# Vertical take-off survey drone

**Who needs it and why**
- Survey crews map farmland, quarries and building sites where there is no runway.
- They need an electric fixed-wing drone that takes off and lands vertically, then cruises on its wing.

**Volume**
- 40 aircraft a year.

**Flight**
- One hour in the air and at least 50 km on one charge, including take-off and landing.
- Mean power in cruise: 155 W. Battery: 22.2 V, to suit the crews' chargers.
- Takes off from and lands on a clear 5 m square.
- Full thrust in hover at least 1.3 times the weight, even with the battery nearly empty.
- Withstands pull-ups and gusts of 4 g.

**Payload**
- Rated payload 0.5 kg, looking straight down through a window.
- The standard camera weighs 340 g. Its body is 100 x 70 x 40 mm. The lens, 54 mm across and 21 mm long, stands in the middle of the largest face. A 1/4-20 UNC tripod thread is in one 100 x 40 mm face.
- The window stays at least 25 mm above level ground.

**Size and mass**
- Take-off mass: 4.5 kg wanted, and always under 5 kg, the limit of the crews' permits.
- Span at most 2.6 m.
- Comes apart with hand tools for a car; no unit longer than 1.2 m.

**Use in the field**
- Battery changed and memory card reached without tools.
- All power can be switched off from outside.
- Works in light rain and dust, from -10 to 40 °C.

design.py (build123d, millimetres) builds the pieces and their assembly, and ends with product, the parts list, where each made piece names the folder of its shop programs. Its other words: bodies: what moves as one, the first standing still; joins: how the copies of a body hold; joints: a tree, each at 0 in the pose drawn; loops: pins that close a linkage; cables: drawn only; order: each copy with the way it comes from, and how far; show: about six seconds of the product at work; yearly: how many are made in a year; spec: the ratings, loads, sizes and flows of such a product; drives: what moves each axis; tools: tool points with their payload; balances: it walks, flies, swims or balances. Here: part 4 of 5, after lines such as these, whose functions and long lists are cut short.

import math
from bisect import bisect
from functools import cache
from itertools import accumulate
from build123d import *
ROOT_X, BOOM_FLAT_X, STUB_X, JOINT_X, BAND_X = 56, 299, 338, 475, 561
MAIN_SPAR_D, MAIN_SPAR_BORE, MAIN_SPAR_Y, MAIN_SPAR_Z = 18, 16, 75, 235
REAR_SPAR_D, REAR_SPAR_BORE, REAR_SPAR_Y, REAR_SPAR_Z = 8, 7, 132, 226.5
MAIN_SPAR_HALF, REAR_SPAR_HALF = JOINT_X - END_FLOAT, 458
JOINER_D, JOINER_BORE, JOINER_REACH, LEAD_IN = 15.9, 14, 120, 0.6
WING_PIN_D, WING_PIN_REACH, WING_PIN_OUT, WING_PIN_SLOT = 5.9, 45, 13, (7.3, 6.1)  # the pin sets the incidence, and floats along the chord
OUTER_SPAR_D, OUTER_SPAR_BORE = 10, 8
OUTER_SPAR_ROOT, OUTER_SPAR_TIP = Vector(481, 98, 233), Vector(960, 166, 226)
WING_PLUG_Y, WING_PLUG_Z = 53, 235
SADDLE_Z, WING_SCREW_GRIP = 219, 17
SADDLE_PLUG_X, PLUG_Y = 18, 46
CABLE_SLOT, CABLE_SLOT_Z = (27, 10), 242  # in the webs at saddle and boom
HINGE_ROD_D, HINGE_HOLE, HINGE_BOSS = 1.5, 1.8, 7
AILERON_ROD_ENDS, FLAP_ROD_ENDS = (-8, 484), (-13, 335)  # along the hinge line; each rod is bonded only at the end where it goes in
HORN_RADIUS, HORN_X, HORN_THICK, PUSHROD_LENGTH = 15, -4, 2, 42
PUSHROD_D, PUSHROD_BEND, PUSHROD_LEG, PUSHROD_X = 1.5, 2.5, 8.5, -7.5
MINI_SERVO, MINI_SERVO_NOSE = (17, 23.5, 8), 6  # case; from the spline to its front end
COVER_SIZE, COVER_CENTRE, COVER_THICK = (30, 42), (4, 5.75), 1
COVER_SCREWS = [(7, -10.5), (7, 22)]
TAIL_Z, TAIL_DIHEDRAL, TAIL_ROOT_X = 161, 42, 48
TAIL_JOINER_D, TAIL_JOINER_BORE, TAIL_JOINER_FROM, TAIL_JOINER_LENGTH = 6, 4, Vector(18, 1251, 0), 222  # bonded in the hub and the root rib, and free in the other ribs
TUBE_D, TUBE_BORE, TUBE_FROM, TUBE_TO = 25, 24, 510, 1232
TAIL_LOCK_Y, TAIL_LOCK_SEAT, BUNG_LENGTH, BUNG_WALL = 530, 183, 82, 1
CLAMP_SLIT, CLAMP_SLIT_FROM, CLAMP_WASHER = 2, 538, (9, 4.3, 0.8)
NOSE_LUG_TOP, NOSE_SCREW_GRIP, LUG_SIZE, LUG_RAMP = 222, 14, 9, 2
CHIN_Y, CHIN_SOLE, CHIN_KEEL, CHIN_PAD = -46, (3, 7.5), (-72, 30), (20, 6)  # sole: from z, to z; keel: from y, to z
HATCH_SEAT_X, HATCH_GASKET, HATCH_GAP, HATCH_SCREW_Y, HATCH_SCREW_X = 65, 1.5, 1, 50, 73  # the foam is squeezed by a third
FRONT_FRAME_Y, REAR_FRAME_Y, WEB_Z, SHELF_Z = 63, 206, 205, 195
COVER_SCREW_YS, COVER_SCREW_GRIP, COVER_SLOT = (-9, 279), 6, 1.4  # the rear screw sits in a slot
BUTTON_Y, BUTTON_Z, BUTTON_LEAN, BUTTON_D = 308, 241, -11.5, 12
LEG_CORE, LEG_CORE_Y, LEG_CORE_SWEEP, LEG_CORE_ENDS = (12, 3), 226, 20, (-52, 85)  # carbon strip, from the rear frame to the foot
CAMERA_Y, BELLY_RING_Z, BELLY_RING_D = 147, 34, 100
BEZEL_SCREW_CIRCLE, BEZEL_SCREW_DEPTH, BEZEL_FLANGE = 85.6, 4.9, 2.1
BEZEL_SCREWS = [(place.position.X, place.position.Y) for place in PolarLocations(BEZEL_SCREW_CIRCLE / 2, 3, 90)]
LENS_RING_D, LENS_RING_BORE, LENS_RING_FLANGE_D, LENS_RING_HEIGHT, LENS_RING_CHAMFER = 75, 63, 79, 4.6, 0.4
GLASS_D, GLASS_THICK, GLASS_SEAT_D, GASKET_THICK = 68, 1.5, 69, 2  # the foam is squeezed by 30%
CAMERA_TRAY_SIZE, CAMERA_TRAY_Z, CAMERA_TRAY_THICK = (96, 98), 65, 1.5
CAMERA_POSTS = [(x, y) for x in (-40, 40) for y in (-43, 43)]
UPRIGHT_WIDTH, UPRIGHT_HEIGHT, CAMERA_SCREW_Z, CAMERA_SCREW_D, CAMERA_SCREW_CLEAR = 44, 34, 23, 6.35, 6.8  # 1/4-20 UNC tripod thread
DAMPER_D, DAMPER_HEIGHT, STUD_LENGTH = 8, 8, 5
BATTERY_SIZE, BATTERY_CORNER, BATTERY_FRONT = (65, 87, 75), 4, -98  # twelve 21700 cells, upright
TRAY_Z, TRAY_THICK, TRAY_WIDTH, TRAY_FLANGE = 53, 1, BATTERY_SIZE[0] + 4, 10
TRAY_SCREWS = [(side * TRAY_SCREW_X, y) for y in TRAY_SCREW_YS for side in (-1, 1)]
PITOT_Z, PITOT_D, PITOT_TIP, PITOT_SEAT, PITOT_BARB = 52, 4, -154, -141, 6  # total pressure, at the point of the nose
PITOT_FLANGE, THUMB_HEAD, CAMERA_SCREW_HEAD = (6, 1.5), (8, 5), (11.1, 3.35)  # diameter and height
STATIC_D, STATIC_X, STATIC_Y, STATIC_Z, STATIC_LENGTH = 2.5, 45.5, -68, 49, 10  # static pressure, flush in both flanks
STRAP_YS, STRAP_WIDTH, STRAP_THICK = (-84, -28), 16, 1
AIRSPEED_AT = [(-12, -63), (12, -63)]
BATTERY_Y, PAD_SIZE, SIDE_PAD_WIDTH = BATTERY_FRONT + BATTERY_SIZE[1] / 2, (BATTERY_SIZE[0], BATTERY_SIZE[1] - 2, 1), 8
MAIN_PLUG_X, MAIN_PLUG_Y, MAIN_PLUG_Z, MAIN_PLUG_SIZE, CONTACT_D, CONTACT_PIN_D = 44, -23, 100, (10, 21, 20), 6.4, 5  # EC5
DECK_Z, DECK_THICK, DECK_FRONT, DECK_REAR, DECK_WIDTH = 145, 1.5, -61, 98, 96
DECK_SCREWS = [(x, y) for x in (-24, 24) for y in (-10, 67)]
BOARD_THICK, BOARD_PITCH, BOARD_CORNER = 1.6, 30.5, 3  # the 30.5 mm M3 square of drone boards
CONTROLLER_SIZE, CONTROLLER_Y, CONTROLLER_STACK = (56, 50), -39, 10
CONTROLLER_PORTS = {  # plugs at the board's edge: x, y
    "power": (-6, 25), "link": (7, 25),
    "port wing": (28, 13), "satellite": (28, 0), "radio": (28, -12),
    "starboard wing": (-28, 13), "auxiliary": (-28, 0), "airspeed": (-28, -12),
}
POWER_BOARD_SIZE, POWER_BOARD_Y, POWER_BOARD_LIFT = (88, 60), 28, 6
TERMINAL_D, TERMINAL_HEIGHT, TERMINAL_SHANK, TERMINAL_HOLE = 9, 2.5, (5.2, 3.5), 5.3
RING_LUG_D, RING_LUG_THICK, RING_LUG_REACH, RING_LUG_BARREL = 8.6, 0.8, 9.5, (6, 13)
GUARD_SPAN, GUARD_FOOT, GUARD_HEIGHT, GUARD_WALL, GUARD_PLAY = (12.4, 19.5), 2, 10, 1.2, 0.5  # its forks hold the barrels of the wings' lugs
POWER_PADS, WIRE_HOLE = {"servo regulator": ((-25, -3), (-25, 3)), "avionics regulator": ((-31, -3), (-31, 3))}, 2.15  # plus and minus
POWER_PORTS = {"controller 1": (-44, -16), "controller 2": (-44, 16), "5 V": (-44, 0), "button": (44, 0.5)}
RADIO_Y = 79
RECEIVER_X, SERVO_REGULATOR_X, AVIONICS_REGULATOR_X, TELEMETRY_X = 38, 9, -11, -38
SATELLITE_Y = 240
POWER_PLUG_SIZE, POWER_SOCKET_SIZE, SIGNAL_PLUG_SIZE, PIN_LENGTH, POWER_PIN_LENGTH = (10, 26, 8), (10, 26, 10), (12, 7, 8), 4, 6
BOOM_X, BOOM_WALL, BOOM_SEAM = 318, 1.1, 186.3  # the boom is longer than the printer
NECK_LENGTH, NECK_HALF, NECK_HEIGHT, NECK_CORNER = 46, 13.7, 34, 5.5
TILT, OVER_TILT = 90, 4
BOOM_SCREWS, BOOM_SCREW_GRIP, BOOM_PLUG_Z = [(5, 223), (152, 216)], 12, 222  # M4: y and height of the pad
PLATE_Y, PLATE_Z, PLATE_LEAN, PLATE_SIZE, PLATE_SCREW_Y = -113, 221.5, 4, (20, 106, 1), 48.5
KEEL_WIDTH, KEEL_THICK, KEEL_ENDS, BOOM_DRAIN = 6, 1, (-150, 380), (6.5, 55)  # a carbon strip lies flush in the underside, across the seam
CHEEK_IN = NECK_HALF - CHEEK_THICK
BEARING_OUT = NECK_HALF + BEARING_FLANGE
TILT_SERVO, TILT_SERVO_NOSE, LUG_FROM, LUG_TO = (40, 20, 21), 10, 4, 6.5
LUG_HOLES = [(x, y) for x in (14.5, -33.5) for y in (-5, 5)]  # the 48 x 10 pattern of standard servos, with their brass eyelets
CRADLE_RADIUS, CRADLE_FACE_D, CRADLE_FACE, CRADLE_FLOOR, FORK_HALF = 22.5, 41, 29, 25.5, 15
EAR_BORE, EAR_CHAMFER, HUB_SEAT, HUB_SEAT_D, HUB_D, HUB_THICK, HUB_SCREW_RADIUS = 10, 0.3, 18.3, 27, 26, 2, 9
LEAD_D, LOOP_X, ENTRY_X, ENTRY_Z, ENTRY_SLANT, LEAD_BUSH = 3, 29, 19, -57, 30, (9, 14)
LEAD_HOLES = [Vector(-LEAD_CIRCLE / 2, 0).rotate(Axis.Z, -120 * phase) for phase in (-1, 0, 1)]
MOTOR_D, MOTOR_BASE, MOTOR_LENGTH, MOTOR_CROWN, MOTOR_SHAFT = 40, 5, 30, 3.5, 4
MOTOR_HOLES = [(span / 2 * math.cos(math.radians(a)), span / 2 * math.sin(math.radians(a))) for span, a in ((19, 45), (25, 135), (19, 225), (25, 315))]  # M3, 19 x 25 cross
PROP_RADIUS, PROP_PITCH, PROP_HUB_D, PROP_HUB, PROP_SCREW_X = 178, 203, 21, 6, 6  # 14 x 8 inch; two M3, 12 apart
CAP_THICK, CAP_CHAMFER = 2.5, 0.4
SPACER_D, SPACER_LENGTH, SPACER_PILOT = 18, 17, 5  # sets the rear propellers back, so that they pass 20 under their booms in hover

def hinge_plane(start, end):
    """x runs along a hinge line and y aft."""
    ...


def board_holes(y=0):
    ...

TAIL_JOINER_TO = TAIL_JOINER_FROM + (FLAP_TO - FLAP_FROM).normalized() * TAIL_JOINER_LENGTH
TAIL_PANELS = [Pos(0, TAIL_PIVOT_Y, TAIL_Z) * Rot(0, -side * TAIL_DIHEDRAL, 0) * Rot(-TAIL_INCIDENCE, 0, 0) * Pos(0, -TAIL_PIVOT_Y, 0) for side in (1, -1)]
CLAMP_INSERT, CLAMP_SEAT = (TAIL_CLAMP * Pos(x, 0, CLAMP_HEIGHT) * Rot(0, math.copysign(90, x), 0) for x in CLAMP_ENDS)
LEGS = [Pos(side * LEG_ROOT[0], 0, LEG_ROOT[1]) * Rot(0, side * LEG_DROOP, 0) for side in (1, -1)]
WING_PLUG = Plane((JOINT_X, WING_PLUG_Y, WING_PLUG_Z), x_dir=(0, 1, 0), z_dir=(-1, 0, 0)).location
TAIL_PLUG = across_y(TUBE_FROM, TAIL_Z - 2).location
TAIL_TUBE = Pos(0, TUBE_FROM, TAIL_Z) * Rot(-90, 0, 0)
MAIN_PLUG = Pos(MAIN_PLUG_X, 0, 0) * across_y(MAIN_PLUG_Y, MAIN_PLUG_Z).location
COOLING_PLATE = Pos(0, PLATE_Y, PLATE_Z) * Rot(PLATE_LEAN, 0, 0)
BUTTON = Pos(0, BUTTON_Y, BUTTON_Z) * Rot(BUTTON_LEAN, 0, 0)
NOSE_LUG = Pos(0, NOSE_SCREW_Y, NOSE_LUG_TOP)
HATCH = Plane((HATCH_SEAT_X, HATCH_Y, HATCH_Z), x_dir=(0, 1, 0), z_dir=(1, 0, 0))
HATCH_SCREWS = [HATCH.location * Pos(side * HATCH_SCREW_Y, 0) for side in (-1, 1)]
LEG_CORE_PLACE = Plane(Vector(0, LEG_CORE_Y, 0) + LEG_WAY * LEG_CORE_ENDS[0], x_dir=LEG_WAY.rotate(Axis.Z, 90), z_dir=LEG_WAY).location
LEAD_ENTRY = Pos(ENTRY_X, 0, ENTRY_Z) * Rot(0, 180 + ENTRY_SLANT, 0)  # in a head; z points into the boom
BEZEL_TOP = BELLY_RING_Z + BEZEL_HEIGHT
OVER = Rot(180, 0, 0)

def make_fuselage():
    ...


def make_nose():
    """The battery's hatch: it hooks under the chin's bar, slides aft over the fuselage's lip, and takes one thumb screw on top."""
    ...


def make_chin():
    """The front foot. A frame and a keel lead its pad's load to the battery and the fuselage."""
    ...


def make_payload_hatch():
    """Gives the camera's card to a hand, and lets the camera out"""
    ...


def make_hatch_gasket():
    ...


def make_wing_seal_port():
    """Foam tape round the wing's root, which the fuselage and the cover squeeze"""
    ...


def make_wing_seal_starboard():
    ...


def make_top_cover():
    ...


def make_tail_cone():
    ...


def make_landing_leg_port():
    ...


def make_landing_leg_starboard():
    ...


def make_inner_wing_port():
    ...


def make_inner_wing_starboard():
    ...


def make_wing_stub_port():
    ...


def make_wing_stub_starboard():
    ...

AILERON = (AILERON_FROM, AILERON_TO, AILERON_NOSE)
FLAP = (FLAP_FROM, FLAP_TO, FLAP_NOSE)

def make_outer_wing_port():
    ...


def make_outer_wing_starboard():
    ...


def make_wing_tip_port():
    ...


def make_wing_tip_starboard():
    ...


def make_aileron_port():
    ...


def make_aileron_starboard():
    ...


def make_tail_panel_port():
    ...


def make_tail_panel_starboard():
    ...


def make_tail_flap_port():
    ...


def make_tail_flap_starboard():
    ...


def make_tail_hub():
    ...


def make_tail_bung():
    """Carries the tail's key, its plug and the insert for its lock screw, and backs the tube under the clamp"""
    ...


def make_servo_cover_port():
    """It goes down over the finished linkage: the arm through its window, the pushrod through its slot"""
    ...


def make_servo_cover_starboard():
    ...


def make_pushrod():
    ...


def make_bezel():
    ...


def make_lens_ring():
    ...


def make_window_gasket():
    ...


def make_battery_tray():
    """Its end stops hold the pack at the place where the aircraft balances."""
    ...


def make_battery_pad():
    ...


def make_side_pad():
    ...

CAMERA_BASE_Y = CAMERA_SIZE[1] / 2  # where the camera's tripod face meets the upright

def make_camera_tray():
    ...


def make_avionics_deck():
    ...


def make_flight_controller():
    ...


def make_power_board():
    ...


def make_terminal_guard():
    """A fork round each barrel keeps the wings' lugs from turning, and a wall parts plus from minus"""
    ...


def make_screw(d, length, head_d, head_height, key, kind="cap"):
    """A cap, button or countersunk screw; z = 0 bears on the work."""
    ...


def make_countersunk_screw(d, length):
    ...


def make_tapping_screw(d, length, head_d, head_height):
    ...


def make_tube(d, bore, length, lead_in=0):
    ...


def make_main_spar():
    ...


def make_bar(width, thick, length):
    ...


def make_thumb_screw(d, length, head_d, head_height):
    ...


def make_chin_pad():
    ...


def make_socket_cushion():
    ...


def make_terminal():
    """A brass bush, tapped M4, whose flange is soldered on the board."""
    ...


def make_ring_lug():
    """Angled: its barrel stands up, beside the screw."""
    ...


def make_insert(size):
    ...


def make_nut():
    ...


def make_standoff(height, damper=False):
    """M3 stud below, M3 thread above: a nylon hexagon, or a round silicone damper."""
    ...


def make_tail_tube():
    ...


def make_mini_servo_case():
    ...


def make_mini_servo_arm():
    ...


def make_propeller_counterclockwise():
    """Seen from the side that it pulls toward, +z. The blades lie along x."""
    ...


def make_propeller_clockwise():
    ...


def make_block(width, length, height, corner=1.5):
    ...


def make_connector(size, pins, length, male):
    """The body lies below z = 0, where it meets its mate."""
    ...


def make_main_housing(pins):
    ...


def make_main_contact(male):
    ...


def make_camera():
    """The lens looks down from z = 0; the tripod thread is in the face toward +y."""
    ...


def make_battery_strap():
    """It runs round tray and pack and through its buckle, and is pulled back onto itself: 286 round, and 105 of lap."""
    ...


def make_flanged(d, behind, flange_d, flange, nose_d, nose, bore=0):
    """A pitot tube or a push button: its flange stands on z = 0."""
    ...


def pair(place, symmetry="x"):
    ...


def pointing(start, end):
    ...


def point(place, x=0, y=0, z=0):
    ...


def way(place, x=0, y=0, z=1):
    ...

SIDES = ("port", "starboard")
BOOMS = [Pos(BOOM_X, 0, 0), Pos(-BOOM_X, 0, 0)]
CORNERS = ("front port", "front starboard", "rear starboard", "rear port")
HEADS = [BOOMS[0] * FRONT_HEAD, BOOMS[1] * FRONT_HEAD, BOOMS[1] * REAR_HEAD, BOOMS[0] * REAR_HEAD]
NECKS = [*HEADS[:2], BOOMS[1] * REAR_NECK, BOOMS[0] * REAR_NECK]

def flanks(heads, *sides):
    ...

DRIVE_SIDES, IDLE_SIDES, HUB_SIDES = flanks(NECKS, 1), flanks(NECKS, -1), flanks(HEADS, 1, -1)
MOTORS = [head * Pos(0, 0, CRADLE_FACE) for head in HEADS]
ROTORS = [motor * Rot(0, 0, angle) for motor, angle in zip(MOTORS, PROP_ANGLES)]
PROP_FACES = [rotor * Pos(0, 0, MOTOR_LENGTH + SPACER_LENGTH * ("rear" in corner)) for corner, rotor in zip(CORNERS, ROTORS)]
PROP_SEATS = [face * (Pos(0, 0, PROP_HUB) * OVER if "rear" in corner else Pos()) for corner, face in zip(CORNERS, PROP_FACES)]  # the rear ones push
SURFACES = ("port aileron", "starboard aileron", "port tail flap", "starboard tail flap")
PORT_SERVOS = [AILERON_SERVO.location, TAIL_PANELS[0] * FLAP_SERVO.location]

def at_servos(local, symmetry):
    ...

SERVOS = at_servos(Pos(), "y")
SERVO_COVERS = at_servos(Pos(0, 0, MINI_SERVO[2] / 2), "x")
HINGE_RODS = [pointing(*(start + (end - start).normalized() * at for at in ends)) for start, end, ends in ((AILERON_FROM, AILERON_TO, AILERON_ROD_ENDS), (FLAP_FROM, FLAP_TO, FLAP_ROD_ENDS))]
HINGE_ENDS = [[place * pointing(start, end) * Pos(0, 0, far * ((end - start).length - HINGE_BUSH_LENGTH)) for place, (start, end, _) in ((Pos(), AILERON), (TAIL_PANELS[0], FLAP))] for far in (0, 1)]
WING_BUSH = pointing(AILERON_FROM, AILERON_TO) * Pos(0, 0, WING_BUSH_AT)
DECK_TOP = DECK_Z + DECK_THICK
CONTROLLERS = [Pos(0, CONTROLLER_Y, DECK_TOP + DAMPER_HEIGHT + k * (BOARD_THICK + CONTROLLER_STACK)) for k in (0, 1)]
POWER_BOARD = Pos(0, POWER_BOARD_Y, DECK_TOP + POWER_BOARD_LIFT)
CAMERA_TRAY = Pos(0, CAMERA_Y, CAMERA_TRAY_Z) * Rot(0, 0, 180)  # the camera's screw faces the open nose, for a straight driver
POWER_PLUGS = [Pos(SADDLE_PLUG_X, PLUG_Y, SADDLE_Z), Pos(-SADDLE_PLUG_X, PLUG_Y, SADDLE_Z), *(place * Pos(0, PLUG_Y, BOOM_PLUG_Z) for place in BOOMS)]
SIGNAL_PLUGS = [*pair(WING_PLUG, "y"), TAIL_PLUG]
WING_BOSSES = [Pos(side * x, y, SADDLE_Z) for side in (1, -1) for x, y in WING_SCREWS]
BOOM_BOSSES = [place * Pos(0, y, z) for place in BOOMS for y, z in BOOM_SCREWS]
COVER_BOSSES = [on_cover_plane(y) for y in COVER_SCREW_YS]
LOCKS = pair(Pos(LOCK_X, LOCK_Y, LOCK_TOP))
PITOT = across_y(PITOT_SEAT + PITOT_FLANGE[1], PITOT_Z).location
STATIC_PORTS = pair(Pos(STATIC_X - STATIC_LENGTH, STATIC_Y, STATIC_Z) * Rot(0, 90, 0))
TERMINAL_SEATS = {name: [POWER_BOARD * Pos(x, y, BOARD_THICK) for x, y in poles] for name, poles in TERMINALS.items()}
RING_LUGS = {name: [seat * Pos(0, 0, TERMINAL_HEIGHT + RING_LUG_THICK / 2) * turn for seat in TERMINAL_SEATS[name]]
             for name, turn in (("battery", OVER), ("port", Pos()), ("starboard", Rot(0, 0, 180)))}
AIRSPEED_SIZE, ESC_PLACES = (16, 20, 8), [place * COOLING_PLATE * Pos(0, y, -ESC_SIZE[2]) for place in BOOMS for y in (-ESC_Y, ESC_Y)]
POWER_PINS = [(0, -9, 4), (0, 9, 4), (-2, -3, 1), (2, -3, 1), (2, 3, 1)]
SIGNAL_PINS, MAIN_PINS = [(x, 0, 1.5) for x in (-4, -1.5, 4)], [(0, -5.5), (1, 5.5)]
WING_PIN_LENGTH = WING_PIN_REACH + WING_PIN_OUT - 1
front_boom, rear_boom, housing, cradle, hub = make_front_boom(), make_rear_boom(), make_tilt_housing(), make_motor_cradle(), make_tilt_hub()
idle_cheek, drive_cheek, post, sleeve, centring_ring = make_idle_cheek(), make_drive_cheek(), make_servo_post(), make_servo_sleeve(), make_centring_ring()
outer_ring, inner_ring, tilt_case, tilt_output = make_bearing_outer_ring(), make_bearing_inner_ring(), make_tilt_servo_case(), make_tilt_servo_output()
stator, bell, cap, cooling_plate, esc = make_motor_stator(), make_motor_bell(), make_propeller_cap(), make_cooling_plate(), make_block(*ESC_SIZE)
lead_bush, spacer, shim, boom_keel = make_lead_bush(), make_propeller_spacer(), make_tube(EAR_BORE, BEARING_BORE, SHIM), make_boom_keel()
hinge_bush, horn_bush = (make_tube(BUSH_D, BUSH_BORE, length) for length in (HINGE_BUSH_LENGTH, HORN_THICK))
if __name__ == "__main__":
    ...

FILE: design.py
    core, static_port = make_bar(*LEG_CORE, LEG_CORE_ENDS[1] - LEG_CORE_ENDS[0]), make_tube(STATIC_D, 1, STATIC_LENGTH)
    terminal, ring_lug, hatch_screw = make_terminal(), make_ring_lug(), make_thumb_screw(3, 12, *THUMB_HEAD)
    propeller_ccw, propeller_cw = make_propeller_counterclockwise(), make_propeller_clockwise()
    cover_port, cover_starboard = make_servo_cover_port(), make_servo_cover_starboard()
    mini_case, mini_arm, pushrod, keeper = make_mini_servo_case(), make_mini_servo_arm(), make_pushrod(), make_tube(4, PUSHROD_D + 0.05, 1.5)
    joiner, wing_pin = make_tube(JOINER_D, JOINER_BORE, 2 * JOINER_REACH, LEAD_IN), make_tube(WING_PIN_D, 0, WING_PIN_LENGTH, 2 * LEAD_IN)
    outer_spar, tail_joiner = make_tube(OUTER_SPAR_D, OUTER_SPAR_BORE, (OUTER_SPAR_TIP - OUTER_SPAR_ROOT).length), make_tube(TAIL_JOINER_D, TAIL_JOINER_BORE, TAIL_JOINER_LENGTH)
    aileron_rod, flap_rod = (make_tube(HINGE_ROD_D, 0, last - first) for first, last in (AILERON_ROD_ENDS, FLAP_ROD_ENDS))
    power_plug = make_connector(POWER_PLUG_SIZE, POWER_PINS, POWER_PIN_LENGTH, True)
    power_socket = make_connector(POWER_SOCKET_SIZE, [(x, -y, d) for x, y, d in POWER_PINS], POWER_PIN_LENGTH, False)
    signal_plug, signal_socket = (make_connector(SIGNAL_PLUG_SIZE, SIGNAL_PINS, PIN_LENGTH, male) for male in (True, False))
    contact_pin, contact_sleeve, side_pad = make_main_contact(True), make_main_contact(False), make_side_pad()
    controller, damper, strap, airspeed = make_flight_controller(), make_standoff(DAMPER_HEIGHT, damper=True), make_battery_strap(), make_block(*AIRSPEED_SIZE)
    tall_standoff, short_standoff, nut = make_standoff(CONTROLLER_STACK), make_standoff(POWER_BOARD_LIFT), make_nut()
    insert_3, insert_4, insert_5 = make_insert(3), make_insert(4), make_insert(5)
    m2_short, m2_long, m3_hub, m3_short, m3_prop, m3_spacer = (make_countersunk_screw(d, length) for d, length in ((2, 8), (2, 16), (3, 6), (3, 8), (3, 12), (3, 30)))
    m3_board, m3_guard, m3_shell, m3_tail = (make_screw(3, length, 5.7, 1.65, 2, "button") for length in (6, 8, 12, 16))
    m4_terminal, m4_clamp = (make_screw(4, length, 7.6, 2.2, 2.5, "button") for length in (6, 16))
    m3_lock, m4_boom, m5_wing = make_screw(3, 6, 5.5, 3, 2.5), make_screw(4, 20, 7, 4, 3), make_screw(5, 25, 8.5, 5, 4)
    tapping_22, tapping_29 = make_tapping_screw(2.2, 6.5, 4.2, 1.8), make_tapping_screw(2.9, 9.5, 5.5, 2.4)
    assembly = Compound(children=[
        make_fuselage(),  # Fuselage-1
        make_nose(),  # Nose-1
        NOSE_LUG * Pos(0, 0, NOSE_SCREW_GRIP) * make_thumb_screw(3, 20, *THUMB_HEAD),  # Nose screw-1
        make_chin(),  # Chin-1
        Pos(0, CHIN_Y, CHIN_PAD[1]) * make_chin_pad(),  # Chin pad-1
        make_top_cover(),  # Top cover-1
        make_payload_hatch(),  # Payload hatch-1
        HATCH.location * make_hatch_gasket(),  # Hatch gasket-1
        *[place * Pos(0, 0, HATCH_SCREW_X - HATCH_SEAT_X) * hatch_screw for place in HATCH_SCREWS],  # Hatch screw
        make_tail_cone(),  # Tail cone-1
        LEGS[0] * make_landing_leg_port(),  # Landing leg port-1
        LEGS[1] * make_landing_leg_starboard(),  # Landing leg starboard-1
        *[place * core for place in pair(LEGS[0] * LEG_CORE_PLACE)],  # Leg core
        *[place * insert_5 for place in WING_BOSSES],  # Saddle insert
        *[place * insert_3 for place in (NOSE_LUG, *COVER_BOSSES, *(CAMERA_TRAY * Pos(x, y, -DAMPER_HEIGHT) for x, y in CAMERA_POSTS), *HATCH_SCREWS, *LOCKS, Pos(0, TAIL_LOCK_Y, TAIL_Z + TUBE_BORE / 2 - 0.4))],  # Insert M3
        *[place * Pos(0, 0, COVER_SCREW_GRIP) * m3_shell for place in COVER_BOSSES],  # Shell screw, nylon patch
        *[place * m3_lock for place in LOCKS],  # Wing lock screw, nylon patch
        Pos(0, CAMERA_Y, BELLY_RING_Z) * make_bezel(),  # Bezel-1
        Pos(0, CAMERA_Y, BELLY_RING_Z) * make_lens_ring(),  # Lens ring-1
        Pos(0, CAMERA_Y, BELLY_RING_Z + LENS_RING_HEIGHT - GLASS_THICK) * make_tube(GLASS_D, 0, GLASS_THICK),  # Camera window-1
        Pos(0, CAMERA_Y, BELLY_RING_Z + LENS_RING_HEIGHT) * make_window_gasket(),  # Window gasket-1
        *[Pos(x, CAMERA_Y + y, BEZEL_TOP + BEZEL_FLANGE) * tapping_22 for x, y in BEZEL_SCREWS],  # Bezel screw
        CAMERA_TRAY * make_camera_tray(),  # Camera tray-1
        CAMERA_TRAY * Pos(0, 0, CAMERA_TRAY_THICK) * make_camera(),  # Camera-1
        CAMERA_TRAY * Pos(0, CAMERA_BASE_Y + CAMERA_TRAY_THICK, CAMERA_SCREW_Z) * Rot(-90, 0, 0) * make_screw(CAMERA_SCREW_D, 6.35, *CAMERA_SCREW_HEAD, 4, "button"),  # Camera screw, nylon patch-1
        *[place * damper for place in (*(CAMERA_TRAY * Pos(x, y, -DAMPER_HEIGHT) for x, y in CAMERA_POSTS), *(Pos(x, y, DECK_TOP) for x, y in board_holes(CONTROLLER_Y)))],  # Damper
        *[CAMERA_TRAY * Pos(x, y, CAMERA_TRAY_THICK) * m3_board for x, y in CAMERA_POSTS],  # Tray screw, nylon patch
        Pos(0, 0, TRAY_Z) * make_battery_tray(),  # Battery tray-1
        Pos(0, BATTERY_Y, TRAY_Z + TRAY_THICK) * make_battery_pad(),  # Battery pad-1
        *[place * side_pad for place in pair(Pos(BATTERY_SIZE[0] / 2, BATTERY_Y, TRAY_Z + TRAY_FLANGE - SIDE_PAD_WIDTH / 2) * Rot(0, 90, 0))],  # Side pad
        Pos(0, BATTERY_Y, TRAY_Z + TRAY_THICK + PAD_SIZE[2]) * make_block(*BATTERY_SIZE, BATTERY_CORNER),  # Battery-1
        *[Pos(0, y, TRAY_Z) * strap for y in STRAP_YS],  # Battery strap
        MAIN_PLUG * OVER * make_main_housing([(x, -y) for x, y in MAIN_PINS]),  # Battery plug-1
        MAIN_PLUG * make_main_housing(MAIN_PINS),  # Battery inlet-1
        *[MAIN_PLUG * Pos(x, y) * OVER * contact_sleeve for x, y in MAIN_PINS],  # Contact sleeve
        *[MAIN_PLUG * Pos(x, y) * contact_pin for x, y in MAIN_PINS],  # Contact pin
        PITOT * make_flanged(PITOT_D, PITOT_BARB, *PITOT_FLANGE, PITOT_D, PITOT_SEAT + PITOT_FLANGE[1] - PITOT_TIP, 1.5),  # Pitot tube-1
        *[place * static_port for place in STATIC_PORTS],  # Static port
        *[Pos(x, y, TRAY_Z) * OVER * airspeed for x, y in AIRSPEED_AT],  # Airspeed sensor
        Pos(0, 0, DECK_Z) * make_avionics_deck(),  # Avionics deck-1
        *[Pos(x, y, z) * tapping_29 for holes, z in ((TRAY_SCREWS, TRAY_Z + TRAY_THICK), (DECK_SCREWS, DECK_TOP)) for x, y in holes],  # Deck screw
        *[place * controller for place in CONTROLLERS],  # Flight controller
        POWER_BOARD * make_power_board(),  # Power board-1
        *[seat * terminal for seats in TERMINAL_SEATS.values() for seat in seats],  # Power terminal
        *[place * ring_lug for places in RING_LUGS.values() for place in places],  # Ring lug
        *[seat * Pos(0, 0, TERMINAL_HEIGHT + RING_LUG_THICK) * m4_terminal for seats in TERMINAL_SEATS.values() for seat in seats],  # Terminal screw, thread lock
        *[CONTROLLERS[0] * Pos(x, y, BOARD_THICK) * tall_standoff for x, y in board_holes()],  # Controller standoff
        *[Pos(x, y, DECK_TOP) * short_standoff for x, y in board_holes(POWER_BOARD_Y)],  # Power board standoff
        *[Pos(x, y, DECK_Z) * OVER * nut for centre in (CONTROLLER_Y, POWER_BOARD_Y) for x, y in board_holes(centre)],  # Deck nut, thread lock
        *[CONTROLLERS[1] * Pos(x, y, BOARD_THICK) * m3_board for x, y in board_holes()],  # Board screw, nylon patch
        POWER_BOARD * Pos(0, 0, BOARD_THICK) * make_terminal_guard(),  # Terminal guard-1
        *[POWER_BOARD * Pos(x, y, BOARD_THICK + GUARD_FOOT) * m3_guard for x, y in board_holes()],  # Guard screw, nylon patch
        Pos(RECEIVER_X, RADIO_Y, DECK_TOP) * make_block(16, 28, 8),  # Radio receiver-1
        Pos(TELEMETRY_X, RADIO_Y, DECK_TOP) * make_block(18, 36, 10),  # Telemetry radio-1
        Pos(SERVO_REGULATOR_X, RADIO_Y, DECK_TOP) * make_block(18, 36, 10),  # Servo regulator-1
        Pos(AVIONICS_REGULATOR_X, RADIO_Y, DECK_TOP) * make_block(14, 28, 8),  # Avionics regulator-1
        Pos(0, SATELLITE_Y, SHELF_Z) * make_block(32, 32, 11),  # Satellite receiver-1
        BUTTON * make_flanged(BUTTON_D, 14, 14, 1.5, 9, 3),  # Arming button-1
        *[place * power_plug for place in POWER_PLUGS],  # Power plug
        *[place * OVER * power_socket for place in POWER_PLUGS],  # Power socket
        *[place * signal_plug for place in SIGNAL_PLUGS],  # Signal plug
        *[place * OVER * signal_socket for place in SIGNAL_PLUGS],  # Signal socket
        TAIL_PLUG * OVER * make_socket_cushion(),  # Socket cushion-1
        make_inner_wing_port(),  # Inner wing port-1
        make_inner_wing_starboard(),  # Inner wing starboard-1
        make_wing_stub_port(),  # Wing stub port-1
        make_wing_stub_starboard(),  # Wing stub starboard-1
        Pos(-MAIN_SPAR_HALF, MAIN_SPAR_Y, MAIN_SPAR_Z) * Rot(0, 90, 0) * make_main_spar(),  # Main spar-1
        Pos(-REAR_SPAR_HALF, REAR_SPAR_Y, REAR_SPAR_Z) * Rot(0, 90, 0) * make_tube(REAR_SPAR_D, REAR_SPAR_BORE, 2 * REAR_SPAR_HALF),  # Rear spar-1
        make_wing_seal_port(),  # Wing seal port-1
        make_wing_seal_starboard(),  # Wing seal starboard-1
        *[place * Pos(0, 0, WING_SCREW_GRIP) * m5_wing for place in WING_BOSSES],  # Saddle screw, nylon patch
        make_outer_wing_port(),  # Outer wing port-1
        make_outer_wing_starboard(),  # Outer wing starboard-1
        make_wing_tip_port(),  # Wing tip port-1
        make_wing_tip_starboard(),  # Wing tip starboard-1
        make_aileron_port(),  # Aileron port-1
        make_aileron_starboard(),  # Aileron starboard-1
        *[place * joiner for place in pair(Pos(JOINT_X - JOINER_REACH, MAIN_SPAR_Y, MAIN_SPAR_Z) * Rot(0, 90, 0))],  # Joiner
        *[place * wing_pin for place in pair(Pos(JOINT_X + WING_PIN_REACH - WING_PIN_LENGTH, REAR_SPAR_Y, REAR_SPAR_Z) * Rot(0, 90, 0))],  # Alignment pin
        *[place * outer_spar for place in pair(pointing(OUTER_SPAR_ROOT, OUTER_SPAR_TIP))],  # Outer spar
        *[place * aileron_rod for place in pair(HINGE_RODS[0])],  # Aileron hinge rod
        TAIL_TUBE * make_tail_tube(),  # Tail tube-1
        make_tail_bung(),  # Tail bung-1
        Pos(0, TAIL_LOCK_Y, TAIL_LOCK_SEAT) * m3_tail,  # Tail lock screw, nylon patch-1
        CLAMP_INSERT * insert_4,  # Clamp insert-1
        CLAMP_SEAT * make_tube(*CLAMP_WASHER),  # Clamp washer-1
        CLAMP_SEAT * Pos(0, 0, CLAMP_WASHER[2]) * m4_clamp,  # Clamp screw, nylon patch-1
        make_tail_hub(),  # Tail hub-1
        TAIL_PANELS[0] * make_tail_panel_port(),  # Tail panel port-1
        TAIL_PANELS[1] * make_tail_panel_starboard(),  # Tail panel starboard-1
        TAIL_PANELS[0] * make_tail_flap_port(),  # Tail flap port-1
        TAIL_PANELS[1] * make_tail_flap_starboard(),  # Tail flap starboard-1
        *[place * tail_joiner for place in pair(TAIL_PANELS[0] * pointing(TAIL_JOINER_FROM, TAIL_JOINER_TO))],  # Tail joiner
        *[place * flap_rod for place in pair(TAIL_PANELS[0] * HINGE_RODS[1])],  # Flap hinge rod
        *[place * hinge_bush for ends in (*HINGE_ENDS, [WING_BUSH]) for end in ends for place in pair(end)],  # Hinge bush
        *[place * horn_bush for place in at_servos(Pos(HORN_X, PUSHROD_LENGTH, HORN_RADIUS) * Rot(0, 90, 0), "x")],  # Horn bush
        *[place * mini_case for place in at_servos(Pos(), "z")],  # Surface servo
        *[place * mini_arm for place in SERVOS],  # Surface servo arm
        *[place * cover_port for place in SERVO_COVERS[::2]],  # Servo cover port
        *[place * cover_starboard for place in SERVO_COVERS[1::2]],  # Servo cover starboard
        *[place * tapping_22 for x, y in COVER_SCREWS for place in at_servos(Pos(x, y, MINI_SERVO[2] / 2 + COVER_THICK), "x")],  # Servo cover screw
        *[place * pushrod for place in at_servos(Pos(PUSHROD_X, 0, HORN_RADIUS), "z")],  # Pushrod
        *[place * keeper for y in (0, PUSHROD_LENGTH) for place in at_servos(Pos(HORN_X + HORN_THICK + 0.3, y, HORN_RADIUS) * Rot(0, 90, 0), "x")],  # Pushrod keeper
        *[place * front_boom for place in BOOMS],  # Front boom
        *[place * rear_boom for place in BOOMS],  # Rear boom
        *[place * boom_keel for place in BOOMS],  # Boom keel
        *[place * insert_4 for place in BOOM_BOSSES],  # Boom insert
        *[place * Pos(0, 0, BOOM_SCREW_GRIP) * m4_boom for place in BOOM_BOSSES],  # Boom screw, thread lock

        *[place * COOLING_PLATE * cooling_plate for place in BOOMS],  # Cooling plate
        *[place * COOLING_PLATE * Pos(0, y, PLATE_SIZE[2]) * tapping_22 for place in BOOMS for y in (-PLATE_SCREW_Y, PLATE_SCREW_Y)],  # Cooling plate screw
        *[place * esc for place in ESC_PLACES],  # Speed controller
        *[place * Rot(0, 0, 180 * ("rear" in corner)) * housing for corner, place in zip(CORNERS, NECKS)],  # Tilt housing
        *[place * Pos(0, 0, CHEEK_IN) * drive_cheek for place in DRIVE_SIDES],  # Drive cheek
        *[place * Pos(0, 0, CHEEK_IN) * centring_ring for place in DRIVE_SIDES],  # Centring ring
        *[place * Pos(0, 0, CHEEK_IN) * idle_cheek for place in IDLE_SIDES],  # Idle cheek
        *[place * Pos(0, 0, BEARING_OUT) * outer_ring for place in (*DRIVE_SIDES, *IDLE_SIDES)],  # Tilt bearing outer ring
        *[place * Pos(0, 0, BEARING_OUT) * inner_ring for place in HUB_SIDES],  # Tilt bearing inner ring
        *[place * Pos(0, 0, BEARING_OUT) * shim for place in HUB_SIDES],  # Bearing shim
        *[place * tilt_case for place in DRIVE_SIDES],  # Tilt servo
        *[place * tilt_output for place in flanks(HEADS, 1)],  # Tilt servo output
        *[place * Pos(x, y, -CHEEK_IN) * post for place in DRIVE_SIDES for x, y in LUG_HOLES],  # Servo post
        *[place * Pos(x, y, LUG_TO) * sleeve for place in DRIVE_SIDES for x, y in LUG_HOLES],  # Servo sleeve
        *[place * Pos(x, y, NECK_HALF) * m2_long for place in DRIVE_SIDES for x, y in LUG_HOLES],  # Drive cheek screw, thread lock
        *[place * Pos(x, y, NECK_HALF) * m2_short for place in IDLE_SIDES for x, y in LUG_HOLES],  # Idle cheek screw, thread lock
        *[place * cradle for place in HEADS],  # Motor cradle
        *[place * LEAD_ENTRY * lead_bush for place in NECKS],  # Lead bush
        *[place * hub for place in HUB_SIDES],  # Tilt hub
        *[place * Pos(0, y, HUB_SEAT + HUB_THICK) * m3_short for place in HUB_SIDES[:4] for y in (-HUB_SCREW_RADIUS, HUB_SCREW_RADIUS)],  # Hub stop screw, thread lock
        *[place * Pos(0, y, HUB_SEAT + HUB_THICK) * m3_hub for place in HUB_SIDES[4:] for y in (-HUB_SCREW_RADIUS, HUB_SCREW_RADIUS)],  # Idle hub screw, thread lock
        *[place * stator for place in MOTORS],  # Motor stator
        *[place * bell for place in ROTORS],  # Motor bell
        *[place * Pos(x, y, CRADLE_FLOOR) * OVER * m3_short for place in HEADS for x, y in MOTOR_HOLES],  # Motor screw, thread lock
        *[place * propeller_ccw for place in PROP_SEATS[::2]],  # Propeller CCW
        *[place * propeller_cw for place in PROP_SEATS[1::2]],  # Propeller CW
        *[place * Pos(0, 0, -SPACER_LENGTH) * spacer for place in PROP_FACES[2:]],  # Propeller spacer
        *[place * Pos(0, 0, PROP_HUB) * cap for place in PROP_FACES],  # Propeller cap
        *[place * Pos(0, y, PROP_HUB + CAP_THICK) * m3_prop for place in PROP_FACES[:2] for y in (-PROP_SCREW_X, PROP_SCREW_X)],  # Cap screw, thread lock
        *[place * Pos(0, y, PROP_HUB + CAP_THICK) * m3_spacer for place in PROP_FACES[2:] for y in (-PROP_SCREW_X, PROP_SCREW_X)],  # Spacer screw, thread lock
    ])


# ---------------------------------------------------------------- cables; only the motors' leads show outside
BATTERY_LEAD_D, WING_LEAD_D = 5.2, 4.2  # 10 and 12 AWG in silicone
RED, BLACK, GREY, ORANGE, YELLOW = "red rubber", "black rubber", "grey rubber", "orange rubber", "yellow rubber"


def lead(d, finish, corners, last_on="frame"):
    """A cable through its corners, each rounded as widely as its legs allow. Its last bend lies on the body last_on."""
    corners = [Vector(corner) for corner in corners]
    legs = [b - a for a, b in zip(corners, corners[1:])]
    needs = [0, *(math.tan(math.radians(a.get_angle(b)) / 2) for a, b in zip(legs, legs[1:])), 0]
    through = [(corners[0], legs[0])]
    for k in range(1, len(legs)):
        radius = min(10 * d, *(legs[i].length / (needs[i] + needs[i + 1]) for i in (k - 1, k)))
        for side, leg in ((-1, legs[k - 1]), (1, legs[k])):
            at = corners[k] + leg.normalized() * side * radius * needs[k]
            if (at - through[-1][0]).length > 0.5 and (at - corners[-1]).length > 0.5:
                through.append((at, leg))
    through.append((corners[-1], legs[-1]))
    return {"d": d, "finish": finish, "through": [[last_on if k >= len(through) - 2 else "frame", list(at), list(leg.normalized())] for k, (at, leg) in enumerate(through)]}


def controller_port(k, name, out=0):
    """The mouth of a plug on flight controller k, or a point so far out from it."""
    x, y = CONTROLLER_PORTS[name]
    sideways = abs(x) == CONTROLLER_SIZE[0] / 2
    return point(CONTROLLERS[k], x + math.copysign(out, x) * sideways, y + out * (not sideways), BOARD_THICK + 2)


def from_controller(k, name, out):
    return controller_port(k, name), controller_port(k, name, out)


def power_pad(name, pole, up=0):
    return point(POWER_BOARD, *POWER_PADS[name][pole], BOARD_THICK + up)


def from_power_port(name, out):
    x, y = POWER_PORTS[name]
    return point(POWER_BOARD, x, y, BOARD_THICK + 2), point(POWER_BOARD, x + math.copysign(out, x), y, BOARD_THICK + 2)


PLUG_WAYS = {"plus": -8.5, "signals": -2.5, "servo supply": 2.5, "minus": 8.5}  # along a power plug


def from_lug(name, pole, out):
    return [point(RING_LUGS[name][pole], RING_LUG_REACH, 0, RING_LUG_BARREL[1] + past) for past in (0, out)]


def into_plug(k, name, drop=14, x=0):
    return [point(POWER_PLUGS[k], x, PLUG_WAYS[name], -POWER_PLUG_SIZE[2] - down) for down in (drop, 0)]


def fuselage_cables():
    plug_front, inlet_back = MAIN_PLUG_Y - MAIN_PLUG_SIZE[2], MAIN_PLUG_Y + MAIN_PLUG_SIZE[2]
    regulator_top, (sensor_x, sensor_y), sensor_z, cables = DECK_TOP + 10, AIRSPEED_AT[1], TRAY_Z - AIRSPEED_SIZE[2] / 2, []
    for pole, (name, finish) in enumerate((("plus", RED), ("minus", BLACK))):
        z, lug = MAIN_PLUG_Z + 5.5 - 11 * pole, from_lug("battery", pole, 0)[0]
        cables.append(lead(BATTERY_LEAD_D, finish, [(BATTERY_SIZE[0] / 2, plug_front - 25, z), (MAIN_PLUG_X, plug_front - 14, z), (MAIN_PLUG_X, plug_front, z)]))
        cables.append(lead(BATTERY_LEAD_D, finish, [(MAIN_PLUG_X, inlet_back, z), (MAIN_PLUG_X, lug.Y, z), lug]))
        for k, side in enumerate(SIDES):
            cables.append(lead(WING_LEAD_D, finish, [*from_lug(side, pole, 10), *into_plug(k, name, 12)]))
        for unit, x, top in (("servo regulator", SERVO_REGULATOR_X, regulator_top), ("avionics regulator", AVIONICS_REGULATOR_X, regulator_top - 2)):
            x, over = x + 3 - 6 * pole, power_pad(unit, pole, 18 - 4 * pole)
            cables.append(lead(1.8, finish, [power_pad(unit, pole), over, (over.X, RADIO_Y - 28, over.Z), (x, RADIO_Y - 12, over.Z), (x, RADIO_Y - 12, top)]))
    for k, side in enumerate((1, -1)):
        x, pitot_end = SERVO_REGULATOR_X + 4 * side, point(PITOT, z=-PITOT_BARB).Y
        cables.append(lead(2.6, ORANGE, [(x, RADIO_Y, regulator_top), (x, RADIO_Y, 178), *into_plug(k, "servo supply", 16)]))
        cables.append(lead(2.8, GREY, [*from_controller(0, SIDES[k] + " wing", 10), (side * 38, 0, 170), (side * 34, 24, 186), *into_plug(k, "signals", 16)]))
        cables.append(lead(2, GREY, [*from_power_port(f"controller {k + 1}", 8 + 4 * k), (-52 - 4 * k, -7, controller_port(k, "power").Z), *from_controller(k, "power", 7)[::-1]]))
        cables.append(lead(2.2, "clear", [(side * 1.1, pitot_end, PITOT_Z), (side * 1.1, pitot_end + 4, PITOT_Z), (side * 8, pitot_end + 18, sensor_z), (side * 8, sensor_y - AIRSPEED_SIZE[1] / 2, sensor_z)]))
        cables.append(lead(2.2, "clear", [point(STATIC_PORTS[k]), (side * (sensor_x + AIRSPEED_SIZE[0] / 2), STATIC_Y, sensor_z)]))
    tail_socket = lambda x: [(10 * x, 330, 159), (x, 420, 159), point(TAIL_PLUG, x, 0, SIGNAL_PLUG_SIZE[2])]
    return cables + [
        lead(2, ORANGE, [(AVIONICS_REGULATOR_X, RADIO_Y + 6, regulator_top - 2), (AVIONICS_REGULATOR_X, RADIO_Y + 6, 167), (-52, 52, 167), *from_power_port("5 V", 8)[::-1]]),
        lead(1.8, GREY, [*from_controller(0, "link", 7), *from_controller(1, "link", 7)[::-1]]),
        lead(1.8, GREY, [*from_controller(0, "radio", 14), (44, -10, 164), (RECEIVER_X - 8, 20, 166), (RECEIVER_X - 8, 50, 166), (RECEIVER_X, RADIO_Y - 8, 166), (RECEIVER_X, RADIO_Y - 8, DECK_TOP + 8)]),
        lead(1.8, GREY, [*from_controller(1, "radio", 10), (38, -10, 181), (-26, 4, 183), (TELEMETRY_X, RADIO_Y - 4, 181), (TELEMETRY_X, RADIO_Y - 4, regulator_top)]),
        lead(2.2, BLACK, [*from_controller(1, "satellite", 16), (46, 0, 172), (55, 100, 172), (53, 195, 170), (30, 226, 178), (30, SATELLITE_Y, SHELF_Z + 6), (16, SATELLITE_Y, SHELF_Z + 6)]),
        lead(2, YELLOW, [*from_power_port("button", 11), (55, 60, 164), (57, 200, 164), (0, 262, 175), point(BUTTON, 0, 0, -66), point(BUTTON, 0, 0, -14)]),
        lead(2, GREY, [*from_controller(0, "auxiliary", 14), (-48, 0, 163), (-57, 60, 163), (-55, 195, 158), *tail_socket(-2)]),
        lead(2.2, ORANGE, [(SERVO_REGULATOR_X, RADIO_Y + 18, DECK_TOP + 5), (SERVO_REGULATOR_X, RADIO_Y + 26, DECK_TOP + 5), (52, 125, 164), (52, 200, 164), *tail_socket(2)]),
        lead(2, BLACK, [*from_controller(1, "auxiliary", 12), (-46, -8, 166), (-53, 4, 140), (-50, 60, 112), (-30, 98, 90), (-30, CAMERA_Y - CAMERA_BASE_Y, 90)]),
        lead(1.6, GREY, [*from_controller(0, "airspeed", 12), (-40, sensor_y + 7, sensor_z), (-sensor_x - AIRSPEED_SIZE[0] / 2, sensor_y + 7, sensor_z)]),
        lead(1.6, GREY, [*from_controller(1, "airspeed", 16), (-45, -52, 100), (-40, sensor_y + 10, 37), (sensor_x, sensor_y + 7, 37), (sensor_x, sensor_y + 7, TRAY_Z - AIRSPEED_SIZE[2])]),
    ]


def wing_and_tail_cables():
    root, tip, rear = SADDLE_Z + POWER_SOCKET_SIZE[2], BOOM_PLUG_Z + POWER_SOCKET_SIZE[2], MINI_SERVO[1] - MINI_SERVO_NOSE - 5
    bend = 3 * WING_LEAD_D
    port = [(d, finish, [(x, PLUG_Y + PLUG_WAYS[name], z) for x, z in ((SADDLE_PLUG_X, root), (SADDLE_PLUG_X, root + bend), (60, root + bend), (130, 237), (260, tip + bend), (BOOM_X - 2, tip + bend), (BOOM_X - 2, tip))])
            for name, d, finish in (("plus", WING_LEAD_D, RED), ("minus", WING_LEAD_D, BLACK), ("signals", 2.8, GREY), ("servo supply", 2.2, ORANGE))]
    port.append((2.2, ORANGE, [(BOOM_X + 2, PLUG_Y + 5, tip), (BOOM_X + 2, PLUG_Y + 5, CABLE_SLOT_Z), (400, WING_PLUG_Y, 240), *(point(WING_PLUG, 0, 0, SIGNAL_PLUG_SIZE[2] + out) for out in (12, 0))]))
    port.append((2.2, ORANGE, [point(WING_PLUG, 0, 0, -SIGNAL_PLUG_SIZE[2]), (604, 55, 236), (628, 104, 239.5), (634, 132, 238), (645, 154, 229), point(PORT_SERVOS[0], -25, rear), point(PORT_SERVOS[0], 0, rear)]))
    port.append((2.2, ORANGE, [point(TAIL_PLUG, 2.5, 0, -SIGNAL_PLUG_SIZE[2]), (2.5, TUBE_TO + 15, TAIL_Z - 2), point(TAIL_PANELS[0], 5, 1280), point(PORT_SERVOS[1], -60, rear), point(PORT_SERVOS[1], 0, rear)]))
    return [lead(d, finish, [(side * Vector(p).X, Vector(p).Y, Vector(p).Z) for p in corners]) for d, finish, corners in port for side in (1, -1)]


def boom_cables(k):
    """From the plug to both speed controllers and tilt servos, and on to the motors."""
    at = lambda x, y, z: point(BOOMS[k], x, y, z)
    pad = lambda end, x, y, down=0: point(ESC_PLACES[2 * k + end], x, y * (1 - 2 * end), -down)
    climb = lambda x, lift: [at(x, y, z + lift) for y, z in ((110, 188), (168, 201), (192, 202), (215, 226), (250, 255), (285, 277), (320, 290))]
    cables = []
    for end, n in enumerate((k, 3 - k)):
        lane, entry = 2 - 4 * end, NECKS[n] * LEAD_ENTRY
        for name, x, d, finish in (("plus", -5, LEAD_D, RED), ("minus", 5, LEAD_D, BLACK), ("signals", 0, 1.4, GREY)):
            drop = 18 - 6 * end + 3 * (name == "minus")
            cables.append(lead(d, finish, [*into_plug(2 + k, name, drop, lane)[::-1], pad(end, x, 16, 16 - 4 * end), pad(end, x, 16)]))
        for phase, hole in zip((-1, 0, 1), LEAD_HOLES):  # gathered in the bush, and side by side at the motor
            x = phase * (LEAD_D + 0.1)
            through_bush = [point(entry, hole.X, hole.Y, z) for z in (LEAD_BUSH[1] + 8, LEAD_BUSH[1], 0, -(LOOP_X - ENTRY_X) / math.sin(math.radians(ENTRY_SLANT)))]
            loop = [point(MOTORS[n], reach, x, MOTOR_BASE / 2) for reach in (LOOP_X, math.sqrt((MOTOR_D / 2 - 1.4) ** 2 - x * x))]
            start = [pad(1, x, -4), pad(1, x, -4, 27), *climb(x, 0)] if end else [pad(0, x, -4), pad(0, x, -4, 10)]
            cables.append(lead(LEAD_D, BLACK, start + through_bush + loop, f"{CORNERS[n]} cradle"))
        servo = [point(NECKS[n], -6, 0, z) for z in (-62, TILT_SERVO_NOSE - TILT_SERVO[0])]
        run = climb(-6, 4) if end else [at(-9, 0, 192), at(-9, -130, 193)]
        cables.append(lead(2.2, ORANGE, [*into_plug(2 + k, "servo supply", 21, -lane)[::-1], *run, *servo]))
    return cables


# ---------------------------------------------------------------- the product
WHITE, WING_GREY, BOOM_GREY = "#e2e2e0 paint", "#bfc0c2 paint", "#56585e paint"
CARBON, ALLOY, SHEET, LAMINATE = "#26272a plastic", "aluminium 6061-T6", "aluminium 5052-H32", "phenolic laminate"


def made(material, finish, *names, **more):
    return {name: {"folder": name.lower().replace(" ", "_"), "material": material, "finish": finish, **more} for name in names}


def handed(*names):
    return [f"{name} {side}" for name in names for side in SIDES]


def bought(what, grams, finish, **more):
    return {"bought": what, "grams": grams, "finish": finish, **more}


def carbon(what, d, bore, length):
    return bought(f"carbon fibre {what} x {length:.0f}", round(0.00155 * math.pi / 4 * (d * d - bore * bore) * length, 1), CARBON, material="carbon fibre")


def strip(width, thick, length, finish=CARBON):
    return bought(f"carbon fibre strip {width} x {thick} x {length:.0f}", round(0.00155 * width * thick * length, 1), finish, material="carbon fibre")


def thumb_screw(length):
    return bought(f"knurled thumb screw M3 x {length}", 2.6, "stainless steel", threads=[thread(3, 0.5, (0, 0, 0), (0, 0, -length), True)])


def thread(d, pitch, start, end, male=False):
    return {"male": male, "d": d, "pitch": pitch, "from": list(start), "to": list(end)}


def standoff_threads(height):
    return [thread(3, 0.5, (0, 0, 0), (0, 0, -STUD_LENGTH), True), thread(3, 0.5, (0, 0, height), (0, 0, height - STUD_LENGTH))]


def copies(name, *numbers):
    return [f"{name}-{n}" for n in numbers]


def put(names, origin=None, travel=30, **more):
    step = {"put": [names] if isinstance(names, str) else names, **more}
    return {**step, "from": list(origin), "travel": travel} if origin else step


def group(name, *steps_):
    return {"group": name, "steps": list(steps_)}


UP, DOWN, AHEAD, BEHIND = (0, 0, 1), (0, 0, -1), (0, -1, 0), (0, 1, 0)
PORT, STARBOARD = (1, 0, 0), (-1, 0, 0)
MOTOR = "brushless outrunner motor 3515, 450 KV, 22.2 V, 650 W, sensorless"
TILT_SERVO_NAME = "low-profile digital servo 40 x 20 x 21, 7.4 V, 1.8 N m, machined case, metal gears, magnetic encoder, 25T spline"
MINI_SERVO_NAME = "digital wing servo 23.5 x 8 x 17, 7.4 V, 0.5 N m, metal gears, potentiometer"
EC5_PLUG, EC5_INLET = "EC5 plug, 120 A", "EC5 panel connector, 120 A"
BEARING = "flanged ball bearing MF128-2RS 8 x 12 x 3.5"


def head_steps(n):
    """Tilt head n, from its housing to its motor."""
    two, four, forward = (2 * n - 1, 2 * n), range(4 * n - 3, 4 * n + 1), way(HEADS[n - 1])
    bearing = lambda m: [f"Tilt bearing outer ring-{m}", f"Tilt bearing inner ring-{m}"]
    return [
        group(f"drive cheek {n}", put(f"Drive cheek-{n}"), put(bearing(n), PORT), put(f"Centring ring-{n}", STARBOARD)),
        group(f"idle cheek {n}", put(f"Idle cheek-{n}"), put(bearing(n + 4), STARBOARD), put(copies("Servo post", *four), PORT), put(copies("Idle cheek screw, thread lock", *four), STARBOARD)),
        group(f"motor {n}", put(f"Motor cradle-{n}"), put([f"Motor stator-{n}", f"Motor bell-{n}"], forward),
              put(copies("Motor screw, thread lock", *four), way(HEADS[n - 1], z=-1), 70)),
        *(group(f"hub {m}", put(f"Tilt hub-{m}"), put(f"Bearing shim-{m}", inward)) for m, inward in ((n, STARBOARD), (n + 4, PORT))),
        group(f"head {n}", put(f"Tilt housing-{n}"), put(f"@idle cheek {n}", STARBOARD, 40), put([f"Tilt servo-{n}", f"Tilt servo output-{n}"], PORT, 40),
              put(copies("Servo sleeve", *four), PORT), put(f"@drive cheek {n}", PORT), put(copies("Drive cheek screw, thread lock", *four), PORT),
              put(f"@motor {n}", forward, 60), put(f"@hub {n}", PORT), put(f"@hub {n + 4}", STARBOARD),
              put(copies("Hub stop screw, thread lock", *two), PORT), put(copies("Idle hub screw, thread lock", *two), STARBOARD)),
    ]


def boom_steps(n):
    two, top = (2 * n - 1, 2 * n), way(COOLING_PLATE)
    return [
        *head_steps(n), *head_steps(5 - n),
        group(f"speed controllers {n}", put(f"Cooling plate-{n}"), put(copies("Speed controller", *two), way(COOLING_PLATE, z=-1))),
        group(f"boom {n}", put(f"Front boom-{n}"), put(copies("Boom insert", *two), UP), put(f"Power plug-{n + 2}", UP), put(f"Rear boom-{n}", BEHIND),
              put(f"Boom keel-{n}", DOWN, 150), *(put(f"Lead bush-{m}", way(NECKS[m - 1] * LEAD_ENTRY, z=-1)) for m in (n, 5 - n)),
              *(put(f"@head {m}", way(NECKS[m - 1])) for m in (n, 5 - n)), put(f"@speed controllers {n}", top), put(copies("Cooling plate screw", *two), top)),
    ]


def surface_steps(n):
    hinge = way(SERVOS[n - 1], 1, 0, 0)
    return group(SURFACES[n - 1], put(SURFACE_PIECES[n - 1]), put(f"Hinge bush-{n}", [-part for part in hinge], 12), put([f"Hinge bush-{n + 4}", f"Horn bush-{n}"], hinge, 12))


def servo_steps(n):
    top, place = way(SERVOS[n - 1]), SERVOS[n - 1]
    return [put([f"Surface servo-{n}", f"Surface servo arm-{n}"], top), put(f"Pushrod-{n}", way(place, -1, 0, 0), 12), put(copies("Pushrod keeper", n, n + 4), way(place, 1, 0, 0), 8),
            put(COVER_PIECES[n - 1], top), put(copies("Servo cover screw", n, n + 4), top)]


def sided(vector, n):
    return [vector[0] * (3 - 2 * n), vector[1], vector[2]]


def outer_wing_steps(n):
    side, inboard = SIDES[n - 1], sided(STARBOARD, n)
    spar, hinge = sided(way(pointing(OUTER_SPAR_ROOT, OUTER_SPAR_TIP)), n), sided(way(HINGE_RODS[0]), n)
    return group(f"outer wing {n}", put(f"Outer wing {side}-1"), put(f"Insert M3-{9 + n}", UP), put([f"Joiner-{n}", f"Alignment pin-{n}", f"Signal plug-{n}"], inboard, 150),
                 put(f"Hinge bush-{n + 8}", hinge, 12), put(f"Outer spar-{n}", spar, 380), put(f"Wing tip {side}-1", spar, 160), put(f"@{side} aileron", sided(list(hinge_plane(*AILERON[:2]).y_dir), n), 70),
                 put(f"Aileron hinge rod-{n}", hinge, 520), *servo_steps(n))


def tail_panel_steps(n):
    side, hinge = SIDES[n - 1], TAIL_PANELS[0] * hinge_plane(*FLAP[:2]).location
    inboard = sided(way(hinge, -1, 0, 0), n)
    return group(f"tail panel {n}", put(f"Tail panel {side}-1"), put(f"@{side} tail flap", sided(way(hinge, 0, 1, 0), n), 70),
                 put(f"Flap hinge rod-{n}", inboard, 360), put(f"Tail joiner-{n}", inboard, 220), *servo_steps(n + 2))


PROPELLERS = ["Propeller CCW-1", "Propeller CW-1", "Propeller CCW-2", "Propeller CW-2"]
SURFACE_PIECES = [f"{name}-1" for name in handed("Aileron", "Tail flap")]
COVER_PIECES = [f"{name}-{n}" for n in (1, 2) for name in handed("Servo cover")]
CAP_SCREWS = [copies(f"{name} screw, thread lock", *numbers) for name in ("Cap", "Spacer") for numbers in ((1, 2), (3, 4))]
SPACERS = [[], [], ["Propeller spacer-1"], ["Propeller spacer-2"]]
SIX, FOUR, TWO = range(1, 7), range(1, 5), (1, 2)


def rotors(turns):
    return {f"{corner} rotor": 360 * turns * (1 if k % 2 == 0 else -1) for k, corner in enumerate(CORNERS)}


def tilts(angle):
    return {f"{corner} tilt": angle for corner in CORNERS}


def yaw(angle):
    return {"front port tilt": TILT + angle, "front starboard tilt": TILT - angle}


def surfaces(roll, pitch):
    """The starboard hinges are mirrored: like signs roll the aircraft, unlike ones pitch it."""
    return dict(zip((f"{name} servo" for name in SURFACES), (roll, roll, pitch, -pitch)))


product = {
    "name": "Songbird tilt-rotor VTOL fixed-wing survey drone",
    "yearly": 40,
    "pieces": {
        **made("PA12", WHITE, "Fuselage", "Nose", "Chin", "Top cover", "Payload hatch", "Tail cone"),
        **made("PA12", WING_GREY, *handed("Landing leg", "Inner wing", "Wing stub", "Outer wing", "Wing tip", "Aileron", "Tail panel", "Tail flap", "Servo cover"), "Tail hub"),
        **made("PA12", BOOM_GREY, "Front boom", "Rear boom", "Tilt housing"),
        **made("PA12", "white plastic", "Tail bung", "Terminal guard"),
        **made(ALLOY, "#56585e anodised aluminium", "Drive cheek", "Idle cheek"),
        **made(ALLOY, "aluminium", "Motor cradle", "Tilt hub", "Propeller cap", "Propeller spacer", "Lens ring", "Servo post", "Servo sleeve", "Centring ring"),
        **made(SHEET, "aluminium", "Battery tray", "Camera tray"),
        **made(SHEET, "#56585e anodised aluminium", "Cooling plate"),
        **made(LAMINATE, CARBON, "Avionics deck"),
        **made("acetal (POM)", "black plastic", "Bezel"),
        **made("foam", "black foam", "Window gasket", "Hatch gasket", "Battery pad", "Side pad"),
        **made("stainless steel 304", "stainless steel", "Pushrod"),  # the wire is drawn spring-hard
        **made("FR4", "green plastic", "Flight controller", "Power board"),
        "Main spar": carbon("tube 18 x 16", MAIN_SPAR_D, MAIN_SPAR_BORE, 2 * MAIN_SPAR_HALF),
        "Rear spar": carbon("tube 8 x 7", REAR_SPAR_D, REAR_SPAR_BORE, 2 * REAR_SPAR_HALF),
        "Outer spar": carbon("tube 10 x 8", OUTER_SPAR_D, OUTER_SPAR_BORE, (OUTER_SPAR_TIP - OUTER_SPAR_ROOT).length),
        "Joiner": carbon("tube 15.9 x 14", JOINER_D, JOINER_BORE, 2 * JOINER_REACH),
        "Alignment pin": carbon("rod 5.9", WING_PIN_D, 0, WING_PIN_LENGTH),
        "Tail tube": carbon("tube 25 x 24", TUBE_D, TUBE_BORE, TUBE_TO - TUBE_FROM),
        "Tail joiner": carbon("tube 6 x 4", TAIL_JOINER_D, TAIL_JOINER_BORE, TAIL_JOINER_LENGTH),
        "Aileron hinge rod": carbon("rod 1.5", HINGE_ROD_D, 0, AILERON_ROD_ENDS[1] - AILERON_ROD_ENDS[0]),
        "Flap hinge rod": carbon("rod 1.5", HINGE_ROD_D, 0, FLAP_ROD_ENDS[1] - FLAP_ROD_ENDS[0]),
        "Leg core": strip(*LEG_CORE, LEG_CORE_ENDS[1] - LEG_CORE_ENDS[0]),
        "Boom keel": strip(KEEL_WIDTH, KEEL_THICK, 560, BOOM_GREY),  # painted over with the boom
        **{name: bought("closed-cell foam tape 3 x 1, self-adhesive", 0.3, "light grey foam", material="foam") for name in handed("Wing seal")},
        "Socket cushion": bought("closed-cell foam tape 8 x 1, adhesive on both sides", 0.05, "black foam", material="foam"),
        "Chin pad": {"bought": "FOOT 20x6", "finish": "light grey rubber"},
        "Saddle screw, nylon patch": bought("socket head screw M5 x 25, aluminium 7075", 2, "aluminium", material="aluminium 7075-T6", threads=[thread(5, 0.8, (0, 0, 0), (0, 0, -25), True)]),
        "Nose screw": thumb_screw(20),
        "Hatch screw": thumb_screw(12),
        "Motor stator": bought(MOTOR, 68, "#5f8fb0 anodised aluminium", threads=[thread(3, 0.5, (x, y, 0), (x, y, MOTOR_BASE)) for x, y in MOTOR_HOLES]),
        "Motor bell": bought(MOTOR, 40, "#5f8fb0 anodised aluminium", threads=[thread(3, 0.5, (0, y, MOTOR_LENGTH), (0, y, MOTOR_LENGTH - 5)) for y in (-PROP_SCREW_X, PROP_SCREW_X)]),
        "Propeller CCW": bought("carbon propeller 14 x 8 inch, CCW", 19, "#45464c plastic"),
        "Propeller CW": bought("carbon propeller 14 x 8 inch, CW", 19, "#45464c plastic"),
        "Tilt servo": bought(TILT_SERVO_NAME, 38, "black plastic"),
        "Tilt servo output": bought(TILT_SERVO_NAME, 2, "steel"),
        "Surface servo": bought(MINI_SERVO_NAME, 8, "black plastic"),
        "Surface servo arm": bought(MINI_SERVO_NAME, 1, "white plastic"),
